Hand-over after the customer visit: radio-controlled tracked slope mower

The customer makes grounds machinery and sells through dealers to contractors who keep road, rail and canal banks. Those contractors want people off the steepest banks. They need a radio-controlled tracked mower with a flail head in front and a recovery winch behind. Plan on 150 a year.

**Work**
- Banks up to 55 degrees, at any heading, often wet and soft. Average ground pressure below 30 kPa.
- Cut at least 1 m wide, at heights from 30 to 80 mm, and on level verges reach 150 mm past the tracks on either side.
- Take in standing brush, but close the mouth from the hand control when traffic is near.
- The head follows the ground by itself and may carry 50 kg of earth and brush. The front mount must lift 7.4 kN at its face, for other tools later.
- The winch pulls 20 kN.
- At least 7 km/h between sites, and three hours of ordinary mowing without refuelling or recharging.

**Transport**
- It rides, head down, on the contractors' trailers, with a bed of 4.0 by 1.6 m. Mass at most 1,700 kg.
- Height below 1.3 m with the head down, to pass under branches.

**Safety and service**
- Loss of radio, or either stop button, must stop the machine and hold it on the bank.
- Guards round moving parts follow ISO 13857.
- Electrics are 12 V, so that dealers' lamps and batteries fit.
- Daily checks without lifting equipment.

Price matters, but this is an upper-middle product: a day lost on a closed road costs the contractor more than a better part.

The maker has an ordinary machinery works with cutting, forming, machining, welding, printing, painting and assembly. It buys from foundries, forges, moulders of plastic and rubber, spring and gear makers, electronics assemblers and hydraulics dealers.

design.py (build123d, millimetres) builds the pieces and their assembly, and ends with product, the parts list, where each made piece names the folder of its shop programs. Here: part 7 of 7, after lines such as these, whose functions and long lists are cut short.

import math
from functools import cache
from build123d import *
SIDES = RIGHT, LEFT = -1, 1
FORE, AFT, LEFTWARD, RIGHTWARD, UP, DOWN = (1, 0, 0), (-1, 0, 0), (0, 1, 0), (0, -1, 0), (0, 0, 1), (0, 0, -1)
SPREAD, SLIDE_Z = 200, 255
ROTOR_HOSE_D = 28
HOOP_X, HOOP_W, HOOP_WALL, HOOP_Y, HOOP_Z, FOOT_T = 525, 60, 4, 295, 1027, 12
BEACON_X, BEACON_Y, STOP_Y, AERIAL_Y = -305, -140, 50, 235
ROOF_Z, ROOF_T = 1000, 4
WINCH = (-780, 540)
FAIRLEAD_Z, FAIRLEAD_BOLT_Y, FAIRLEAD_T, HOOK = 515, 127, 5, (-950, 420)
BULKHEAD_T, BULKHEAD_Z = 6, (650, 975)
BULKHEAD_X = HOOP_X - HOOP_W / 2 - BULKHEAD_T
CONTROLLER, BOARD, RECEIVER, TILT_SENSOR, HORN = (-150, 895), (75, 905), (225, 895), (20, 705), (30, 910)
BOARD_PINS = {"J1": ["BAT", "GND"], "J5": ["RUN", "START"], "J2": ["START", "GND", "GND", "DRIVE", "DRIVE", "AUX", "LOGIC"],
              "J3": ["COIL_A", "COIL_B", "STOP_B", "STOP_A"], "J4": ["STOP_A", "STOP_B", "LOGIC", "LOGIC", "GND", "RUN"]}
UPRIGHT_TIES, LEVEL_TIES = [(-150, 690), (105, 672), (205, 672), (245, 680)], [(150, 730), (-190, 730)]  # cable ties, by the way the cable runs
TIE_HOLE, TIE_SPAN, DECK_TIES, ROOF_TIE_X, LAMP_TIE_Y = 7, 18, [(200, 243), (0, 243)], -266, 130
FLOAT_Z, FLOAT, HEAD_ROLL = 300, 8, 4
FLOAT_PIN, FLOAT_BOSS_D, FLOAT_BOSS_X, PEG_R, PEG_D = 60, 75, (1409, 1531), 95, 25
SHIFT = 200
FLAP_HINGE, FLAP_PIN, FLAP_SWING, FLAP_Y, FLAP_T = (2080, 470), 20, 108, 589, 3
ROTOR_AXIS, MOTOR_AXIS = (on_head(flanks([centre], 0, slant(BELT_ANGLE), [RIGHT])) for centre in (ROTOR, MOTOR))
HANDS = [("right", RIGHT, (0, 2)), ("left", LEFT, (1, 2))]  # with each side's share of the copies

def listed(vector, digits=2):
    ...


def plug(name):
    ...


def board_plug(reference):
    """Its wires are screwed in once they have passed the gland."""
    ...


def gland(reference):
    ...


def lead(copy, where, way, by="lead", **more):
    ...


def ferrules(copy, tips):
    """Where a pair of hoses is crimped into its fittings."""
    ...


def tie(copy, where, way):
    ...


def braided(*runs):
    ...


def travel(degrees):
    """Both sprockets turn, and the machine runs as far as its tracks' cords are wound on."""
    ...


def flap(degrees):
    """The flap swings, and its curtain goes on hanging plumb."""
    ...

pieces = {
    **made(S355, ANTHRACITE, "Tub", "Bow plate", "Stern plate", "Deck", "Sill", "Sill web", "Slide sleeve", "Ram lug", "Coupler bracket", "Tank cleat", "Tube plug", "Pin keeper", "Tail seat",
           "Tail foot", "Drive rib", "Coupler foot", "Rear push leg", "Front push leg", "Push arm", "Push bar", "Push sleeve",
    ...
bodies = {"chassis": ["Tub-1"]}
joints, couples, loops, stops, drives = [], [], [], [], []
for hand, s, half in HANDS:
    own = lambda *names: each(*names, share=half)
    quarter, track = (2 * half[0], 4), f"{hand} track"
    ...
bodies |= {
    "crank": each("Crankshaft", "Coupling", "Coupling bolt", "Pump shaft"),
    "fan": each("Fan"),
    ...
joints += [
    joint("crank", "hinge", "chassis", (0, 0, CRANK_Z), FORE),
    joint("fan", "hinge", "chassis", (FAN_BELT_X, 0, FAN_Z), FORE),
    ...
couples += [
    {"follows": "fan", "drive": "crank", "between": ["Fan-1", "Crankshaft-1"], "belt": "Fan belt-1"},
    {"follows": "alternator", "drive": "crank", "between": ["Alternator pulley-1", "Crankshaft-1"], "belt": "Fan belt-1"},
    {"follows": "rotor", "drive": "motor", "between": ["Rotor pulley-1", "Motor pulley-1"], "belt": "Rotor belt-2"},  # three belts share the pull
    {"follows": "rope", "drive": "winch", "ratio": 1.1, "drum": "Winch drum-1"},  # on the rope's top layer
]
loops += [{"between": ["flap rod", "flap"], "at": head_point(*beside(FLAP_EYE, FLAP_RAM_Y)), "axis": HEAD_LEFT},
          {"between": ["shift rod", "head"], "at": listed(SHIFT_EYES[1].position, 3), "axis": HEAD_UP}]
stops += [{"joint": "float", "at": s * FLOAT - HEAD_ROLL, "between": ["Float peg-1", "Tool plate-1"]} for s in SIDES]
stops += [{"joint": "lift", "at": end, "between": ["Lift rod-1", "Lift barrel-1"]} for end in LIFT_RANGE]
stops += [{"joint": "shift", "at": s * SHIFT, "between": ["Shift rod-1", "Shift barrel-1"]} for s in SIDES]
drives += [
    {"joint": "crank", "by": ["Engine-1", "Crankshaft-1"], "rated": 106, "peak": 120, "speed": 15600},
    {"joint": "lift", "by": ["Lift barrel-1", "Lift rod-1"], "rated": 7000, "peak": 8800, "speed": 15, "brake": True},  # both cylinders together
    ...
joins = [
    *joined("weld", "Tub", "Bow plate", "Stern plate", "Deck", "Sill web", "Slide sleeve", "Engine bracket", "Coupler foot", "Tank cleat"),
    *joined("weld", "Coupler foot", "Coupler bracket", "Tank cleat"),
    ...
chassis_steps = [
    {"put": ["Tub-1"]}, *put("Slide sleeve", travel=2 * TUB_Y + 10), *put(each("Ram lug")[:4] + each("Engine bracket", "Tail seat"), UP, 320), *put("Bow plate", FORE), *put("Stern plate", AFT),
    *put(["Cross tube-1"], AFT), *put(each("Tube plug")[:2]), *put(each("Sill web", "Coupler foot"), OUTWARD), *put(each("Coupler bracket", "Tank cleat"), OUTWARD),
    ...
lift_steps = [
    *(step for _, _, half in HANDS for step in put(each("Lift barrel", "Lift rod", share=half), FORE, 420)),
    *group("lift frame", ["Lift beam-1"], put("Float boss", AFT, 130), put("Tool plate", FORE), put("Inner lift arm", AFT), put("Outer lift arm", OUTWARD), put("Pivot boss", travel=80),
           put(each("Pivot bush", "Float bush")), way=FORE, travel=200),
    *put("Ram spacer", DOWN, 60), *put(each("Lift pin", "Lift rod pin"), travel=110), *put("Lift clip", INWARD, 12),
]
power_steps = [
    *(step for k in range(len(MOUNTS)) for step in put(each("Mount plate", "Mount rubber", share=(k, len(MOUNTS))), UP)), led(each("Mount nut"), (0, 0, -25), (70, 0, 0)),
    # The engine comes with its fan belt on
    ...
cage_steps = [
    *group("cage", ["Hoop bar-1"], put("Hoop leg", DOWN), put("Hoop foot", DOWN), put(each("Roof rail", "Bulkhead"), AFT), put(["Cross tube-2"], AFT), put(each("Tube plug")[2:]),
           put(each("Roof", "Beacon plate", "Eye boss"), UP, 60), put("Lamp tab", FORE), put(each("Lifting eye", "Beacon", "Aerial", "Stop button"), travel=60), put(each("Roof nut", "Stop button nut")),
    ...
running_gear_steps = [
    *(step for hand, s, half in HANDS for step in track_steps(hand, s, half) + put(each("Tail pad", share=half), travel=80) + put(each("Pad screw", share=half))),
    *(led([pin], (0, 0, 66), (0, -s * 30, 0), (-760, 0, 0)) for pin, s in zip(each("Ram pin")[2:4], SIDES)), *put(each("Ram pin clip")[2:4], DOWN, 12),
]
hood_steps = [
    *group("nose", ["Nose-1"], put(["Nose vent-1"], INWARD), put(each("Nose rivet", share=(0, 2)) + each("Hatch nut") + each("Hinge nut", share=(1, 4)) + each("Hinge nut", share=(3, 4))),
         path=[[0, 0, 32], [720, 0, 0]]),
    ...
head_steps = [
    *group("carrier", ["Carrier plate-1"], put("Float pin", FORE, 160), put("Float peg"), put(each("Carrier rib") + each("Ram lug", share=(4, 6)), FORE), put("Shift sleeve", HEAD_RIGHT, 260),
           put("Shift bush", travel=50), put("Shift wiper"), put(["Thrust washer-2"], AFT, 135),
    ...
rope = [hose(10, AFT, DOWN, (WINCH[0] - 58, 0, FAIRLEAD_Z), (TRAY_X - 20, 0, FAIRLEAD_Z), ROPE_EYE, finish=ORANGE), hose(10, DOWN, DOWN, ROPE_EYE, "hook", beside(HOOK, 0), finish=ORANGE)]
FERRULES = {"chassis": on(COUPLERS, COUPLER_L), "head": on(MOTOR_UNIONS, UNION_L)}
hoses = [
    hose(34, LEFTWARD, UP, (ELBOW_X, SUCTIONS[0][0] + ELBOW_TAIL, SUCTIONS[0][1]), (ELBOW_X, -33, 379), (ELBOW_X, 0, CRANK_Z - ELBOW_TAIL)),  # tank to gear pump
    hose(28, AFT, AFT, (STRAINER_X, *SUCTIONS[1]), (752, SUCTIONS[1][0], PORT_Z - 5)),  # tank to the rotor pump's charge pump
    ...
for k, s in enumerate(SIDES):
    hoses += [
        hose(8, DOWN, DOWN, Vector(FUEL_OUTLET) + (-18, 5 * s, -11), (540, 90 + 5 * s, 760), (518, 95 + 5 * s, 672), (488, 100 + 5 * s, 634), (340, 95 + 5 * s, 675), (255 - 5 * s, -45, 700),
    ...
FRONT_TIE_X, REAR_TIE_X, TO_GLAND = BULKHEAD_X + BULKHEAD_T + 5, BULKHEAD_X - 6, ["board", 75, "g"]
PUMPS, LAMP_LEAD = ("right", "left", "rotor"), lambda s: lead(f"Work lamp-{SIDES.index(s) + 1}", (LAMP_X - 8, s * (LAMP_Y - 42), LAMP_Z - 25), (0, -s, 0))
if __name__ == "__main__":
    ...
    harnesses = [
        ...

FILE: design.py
        {"name": "Pump harness", "ends": {"controller": plug("pumps"), "brake": plug("brake valve"), **{name: plug(f"{name} pump") for name in PUMPS}},
         "holds": {"t": tie("Bulkhead-1", (REAR_TIE_X, *UPRIGHT_TIES[0]), DOWN), "y": {"at": [470, -110, 634], "along": list(LEFTWARD)}},
         "runs": braided(["controller", 105, "t", 80, "y"], ["y", 140, "right"], ["y", 125, "left"], ["y", 60, "brake"], ["y", 275, [620, -80, 630], "rotor"]),
         "wires": [[f"{name.upper()}_{line}", f"controller.{3 * k + pin}", f"{name}.{pin}", f"0.75 mm2 {colour}", 1.5]
                   for k, name in enumerate(PUMPS) for pin, line, colour in ((1, "A", "brown"), (2, "B", "blue"), (3, "RETURN", "black"))]
         + [[net, f"controller.{9 + pin}", f"brake.{pin}", f"0.75 mm2 {colour}", amps] for pin, net, colour, amps in ((1, "BRAKE", "white", 0.8), (2, "FAN", "green", 0.8), (3, "BRAKE_RETURN", "black", 1.6))]},
        {"name": "Light harness", "after": "Lamp bolt-1",
         "ends": {"controller": plug("lights"), "right": LAMP_LEAD(RIGHT), "left": LAMP_LEAD(LEFT), "horn": lead("Horn-1", (BULKHEAD_X + 26, HORN[0] - 38, HORN[1]), RIGHTWARD)},
         "holds": {"y": {"at": [BULKHEAD_X - 35, -55, 986], "along": list(FORE)}, **{hand[0]: tie("Bulkhead-1", (BULKHEAD_X + 2, s * LAMP_TIE_Y, BULKHEAD_Z[1] + 3), (0, s, 0)) for hand, s, _ in HANDS}},
         "runs": braided(["controller", 135, [382, -68, 960], "y"], ["y", 90, "r", 145, [545, -160, 996], "right"], ["y", 200, "l", 145, [545, 160, 996], "left"], ["y", 150, [520, -55, 955], "horn"]),
         "wires": [[net, f"controller.{2 * k + pin}", f"{name}.{pin}", f"0.75 mm2 {colour}", amps]
                   for k, (name, feed, amps) in enumerate((("right", "LAMP", 1.5), ("left", "LAMP", 1.5), ("horn", "HORN", 3))) for pin, net, colour in ((1, feed, "grey"), (2, "GND", "black"))]},
        {"name": "Roof harness", "after": "Board screw-1",
         "ends": {"board": board_plug("J4"), "radio": plug("radio aerial"), "stop": lead("Stop button-1", (BEACON_X, STOP_Y - 10.5, ROOF_Z - 30), RIGHTWARD, "ferrule", row=list(UP)),
                  "beacon": lead("Beacon-1", (BEACON_X, BEACON_Y, ROOF_Z - 16), DOWN, "M8 3", exit=list(LEFTWARD)),
                  "aerial": lead("Aerial-1", (BEACON_X, AERIAL_Y, ROOF_Z - 16), DOWN, "SMA", exit=list(RIGHTWARD))},
         "holds": {"g": gland("J4"), "front": tie("Roof-1", (356, 0, HOOP_Z - 5), AFT), "middle": tie("Roof-1", (62, 0, HOOP_Z - 5), AFT), "rear": tie("Beacon plate-1", (ROOF_TIE_X, 0, ROOF_Z - 5), AFT)},
         "runs": braided(["g", 415, [440, 107, 742], [408, 95, 800], [405, 15, 990], "front", 305, "middle", 340, "rear"], ["rear", 170, "beacon"])
         + [TO_GLAND, ["radio", 280, [385, 150, 960], [405, 50, 1005], "front"], ["rear", 70, "stop"], ["rear", 300, [-340, 50, 980], "aerial"]],
         "wires": [[net, f"board.{k}", end, f"0.5 mm2 {colour}", amps] for k, net, (end, colour, amps) in zip(range(1, 7), BOARD_PINS["J4"], (
             ("stop.2", "green", 0.1), ("stop.4", "blue", 0.1), ("stop.1", "brown", 0.1), ("stop.3", "brown", 0.1), ("beacon.3", "black", 1), ("beacon.1", "violet", 1)))],
         "cables": [{"kind": "RG316 coax", "d": 2.5, "from": "radio", "to": "aerial"}]},
        {"name": "Rotor hoses", "after": "Ram pin clip-6", "ends": {"couplers": ferrules("Coupler-1", FERRULES["chassis"]), "motor": ferrules("Motor union-1", FERRULES["head"])},
         "runs": [{"via": ["couplers", 1320, [1330, -490, 850], [1540, -510, 1040], [1770, -500, 1090], [1915, -468, 910], "motor"], "cover": "spiral"}],
         "cables": [{"kind": "black hydraulic hose DN19, compact four-spiral, 350 bar", "d": ROTOR_HOSE_D, "from": "couplers", "to": "motor", "cores": [[line, line, line, "black"]]}
                    for line in "AB"]},
    ]

    product = {
        "name": "Radio-controlled tracked slope mower",
        "yearly": 150,
        "pieces": pieces,
        "bodies": bodies,
        "joins": joins,
        "joints": joints,
        "stops": stops,
        "loops": loops,
        "couples": couples,
        "drives": drives,
        "rolls": {"along": list(FORE), "wheels": []},  # it runs on its tracks; no wheel touches the ground
        "tools": [{"on": "Head shell-1", "at": listed(ROTOR_AXIS[0].position), "payload_kg": 50}],  # earth and brush that the head carries
        "harnesses": [{"after": "Hoop nut-1", **harness} for harness in harnesses],
        "cables": rope + hoses,
        "order": chassis_steps + lift_steps + power_steps + cage_steps + running_gear_steps + hood_steps + head_steps,
        "show": [
            {"move": {"crank": 720, "right spread": SPREAD, "left spread": SPREAD, "lift": 28, "float": -HEAD_ROLL, "winch": 120}, "seconds": 1.5},
            {"move": {"crank": 1440, "motor": 720, "shift": -SHIFT, **flap(FLAP_SWING), **travel(-120)}, "seconds": 1.5},
            {"move": {"crank": 2880, "motor": 2880, "lift": -3.5, "winch": 0, **travel(120)}, "seconds": 2, "steady": True},
            {"move": {"crank": 3600, "motor": 4320, "shift": SHIFT, **flap(0), **travel(300)}, "seconds": 1.5, "steady": True},
        ],
        "spec": {"grams": 1300000, "volts": 12, "loads": [{"on": "Winch-1", "newtons": 20000, "way": list(AFT), "at": [WINCH[0], 0, FAIRLEAD_Z]},
                                                          {"on": "Tool plate-1", "newtons": 7400, "way": list(DOWN), "at": [FLOAT_BOSS_X[1], 0, FLOAT_Z]}]},
    }
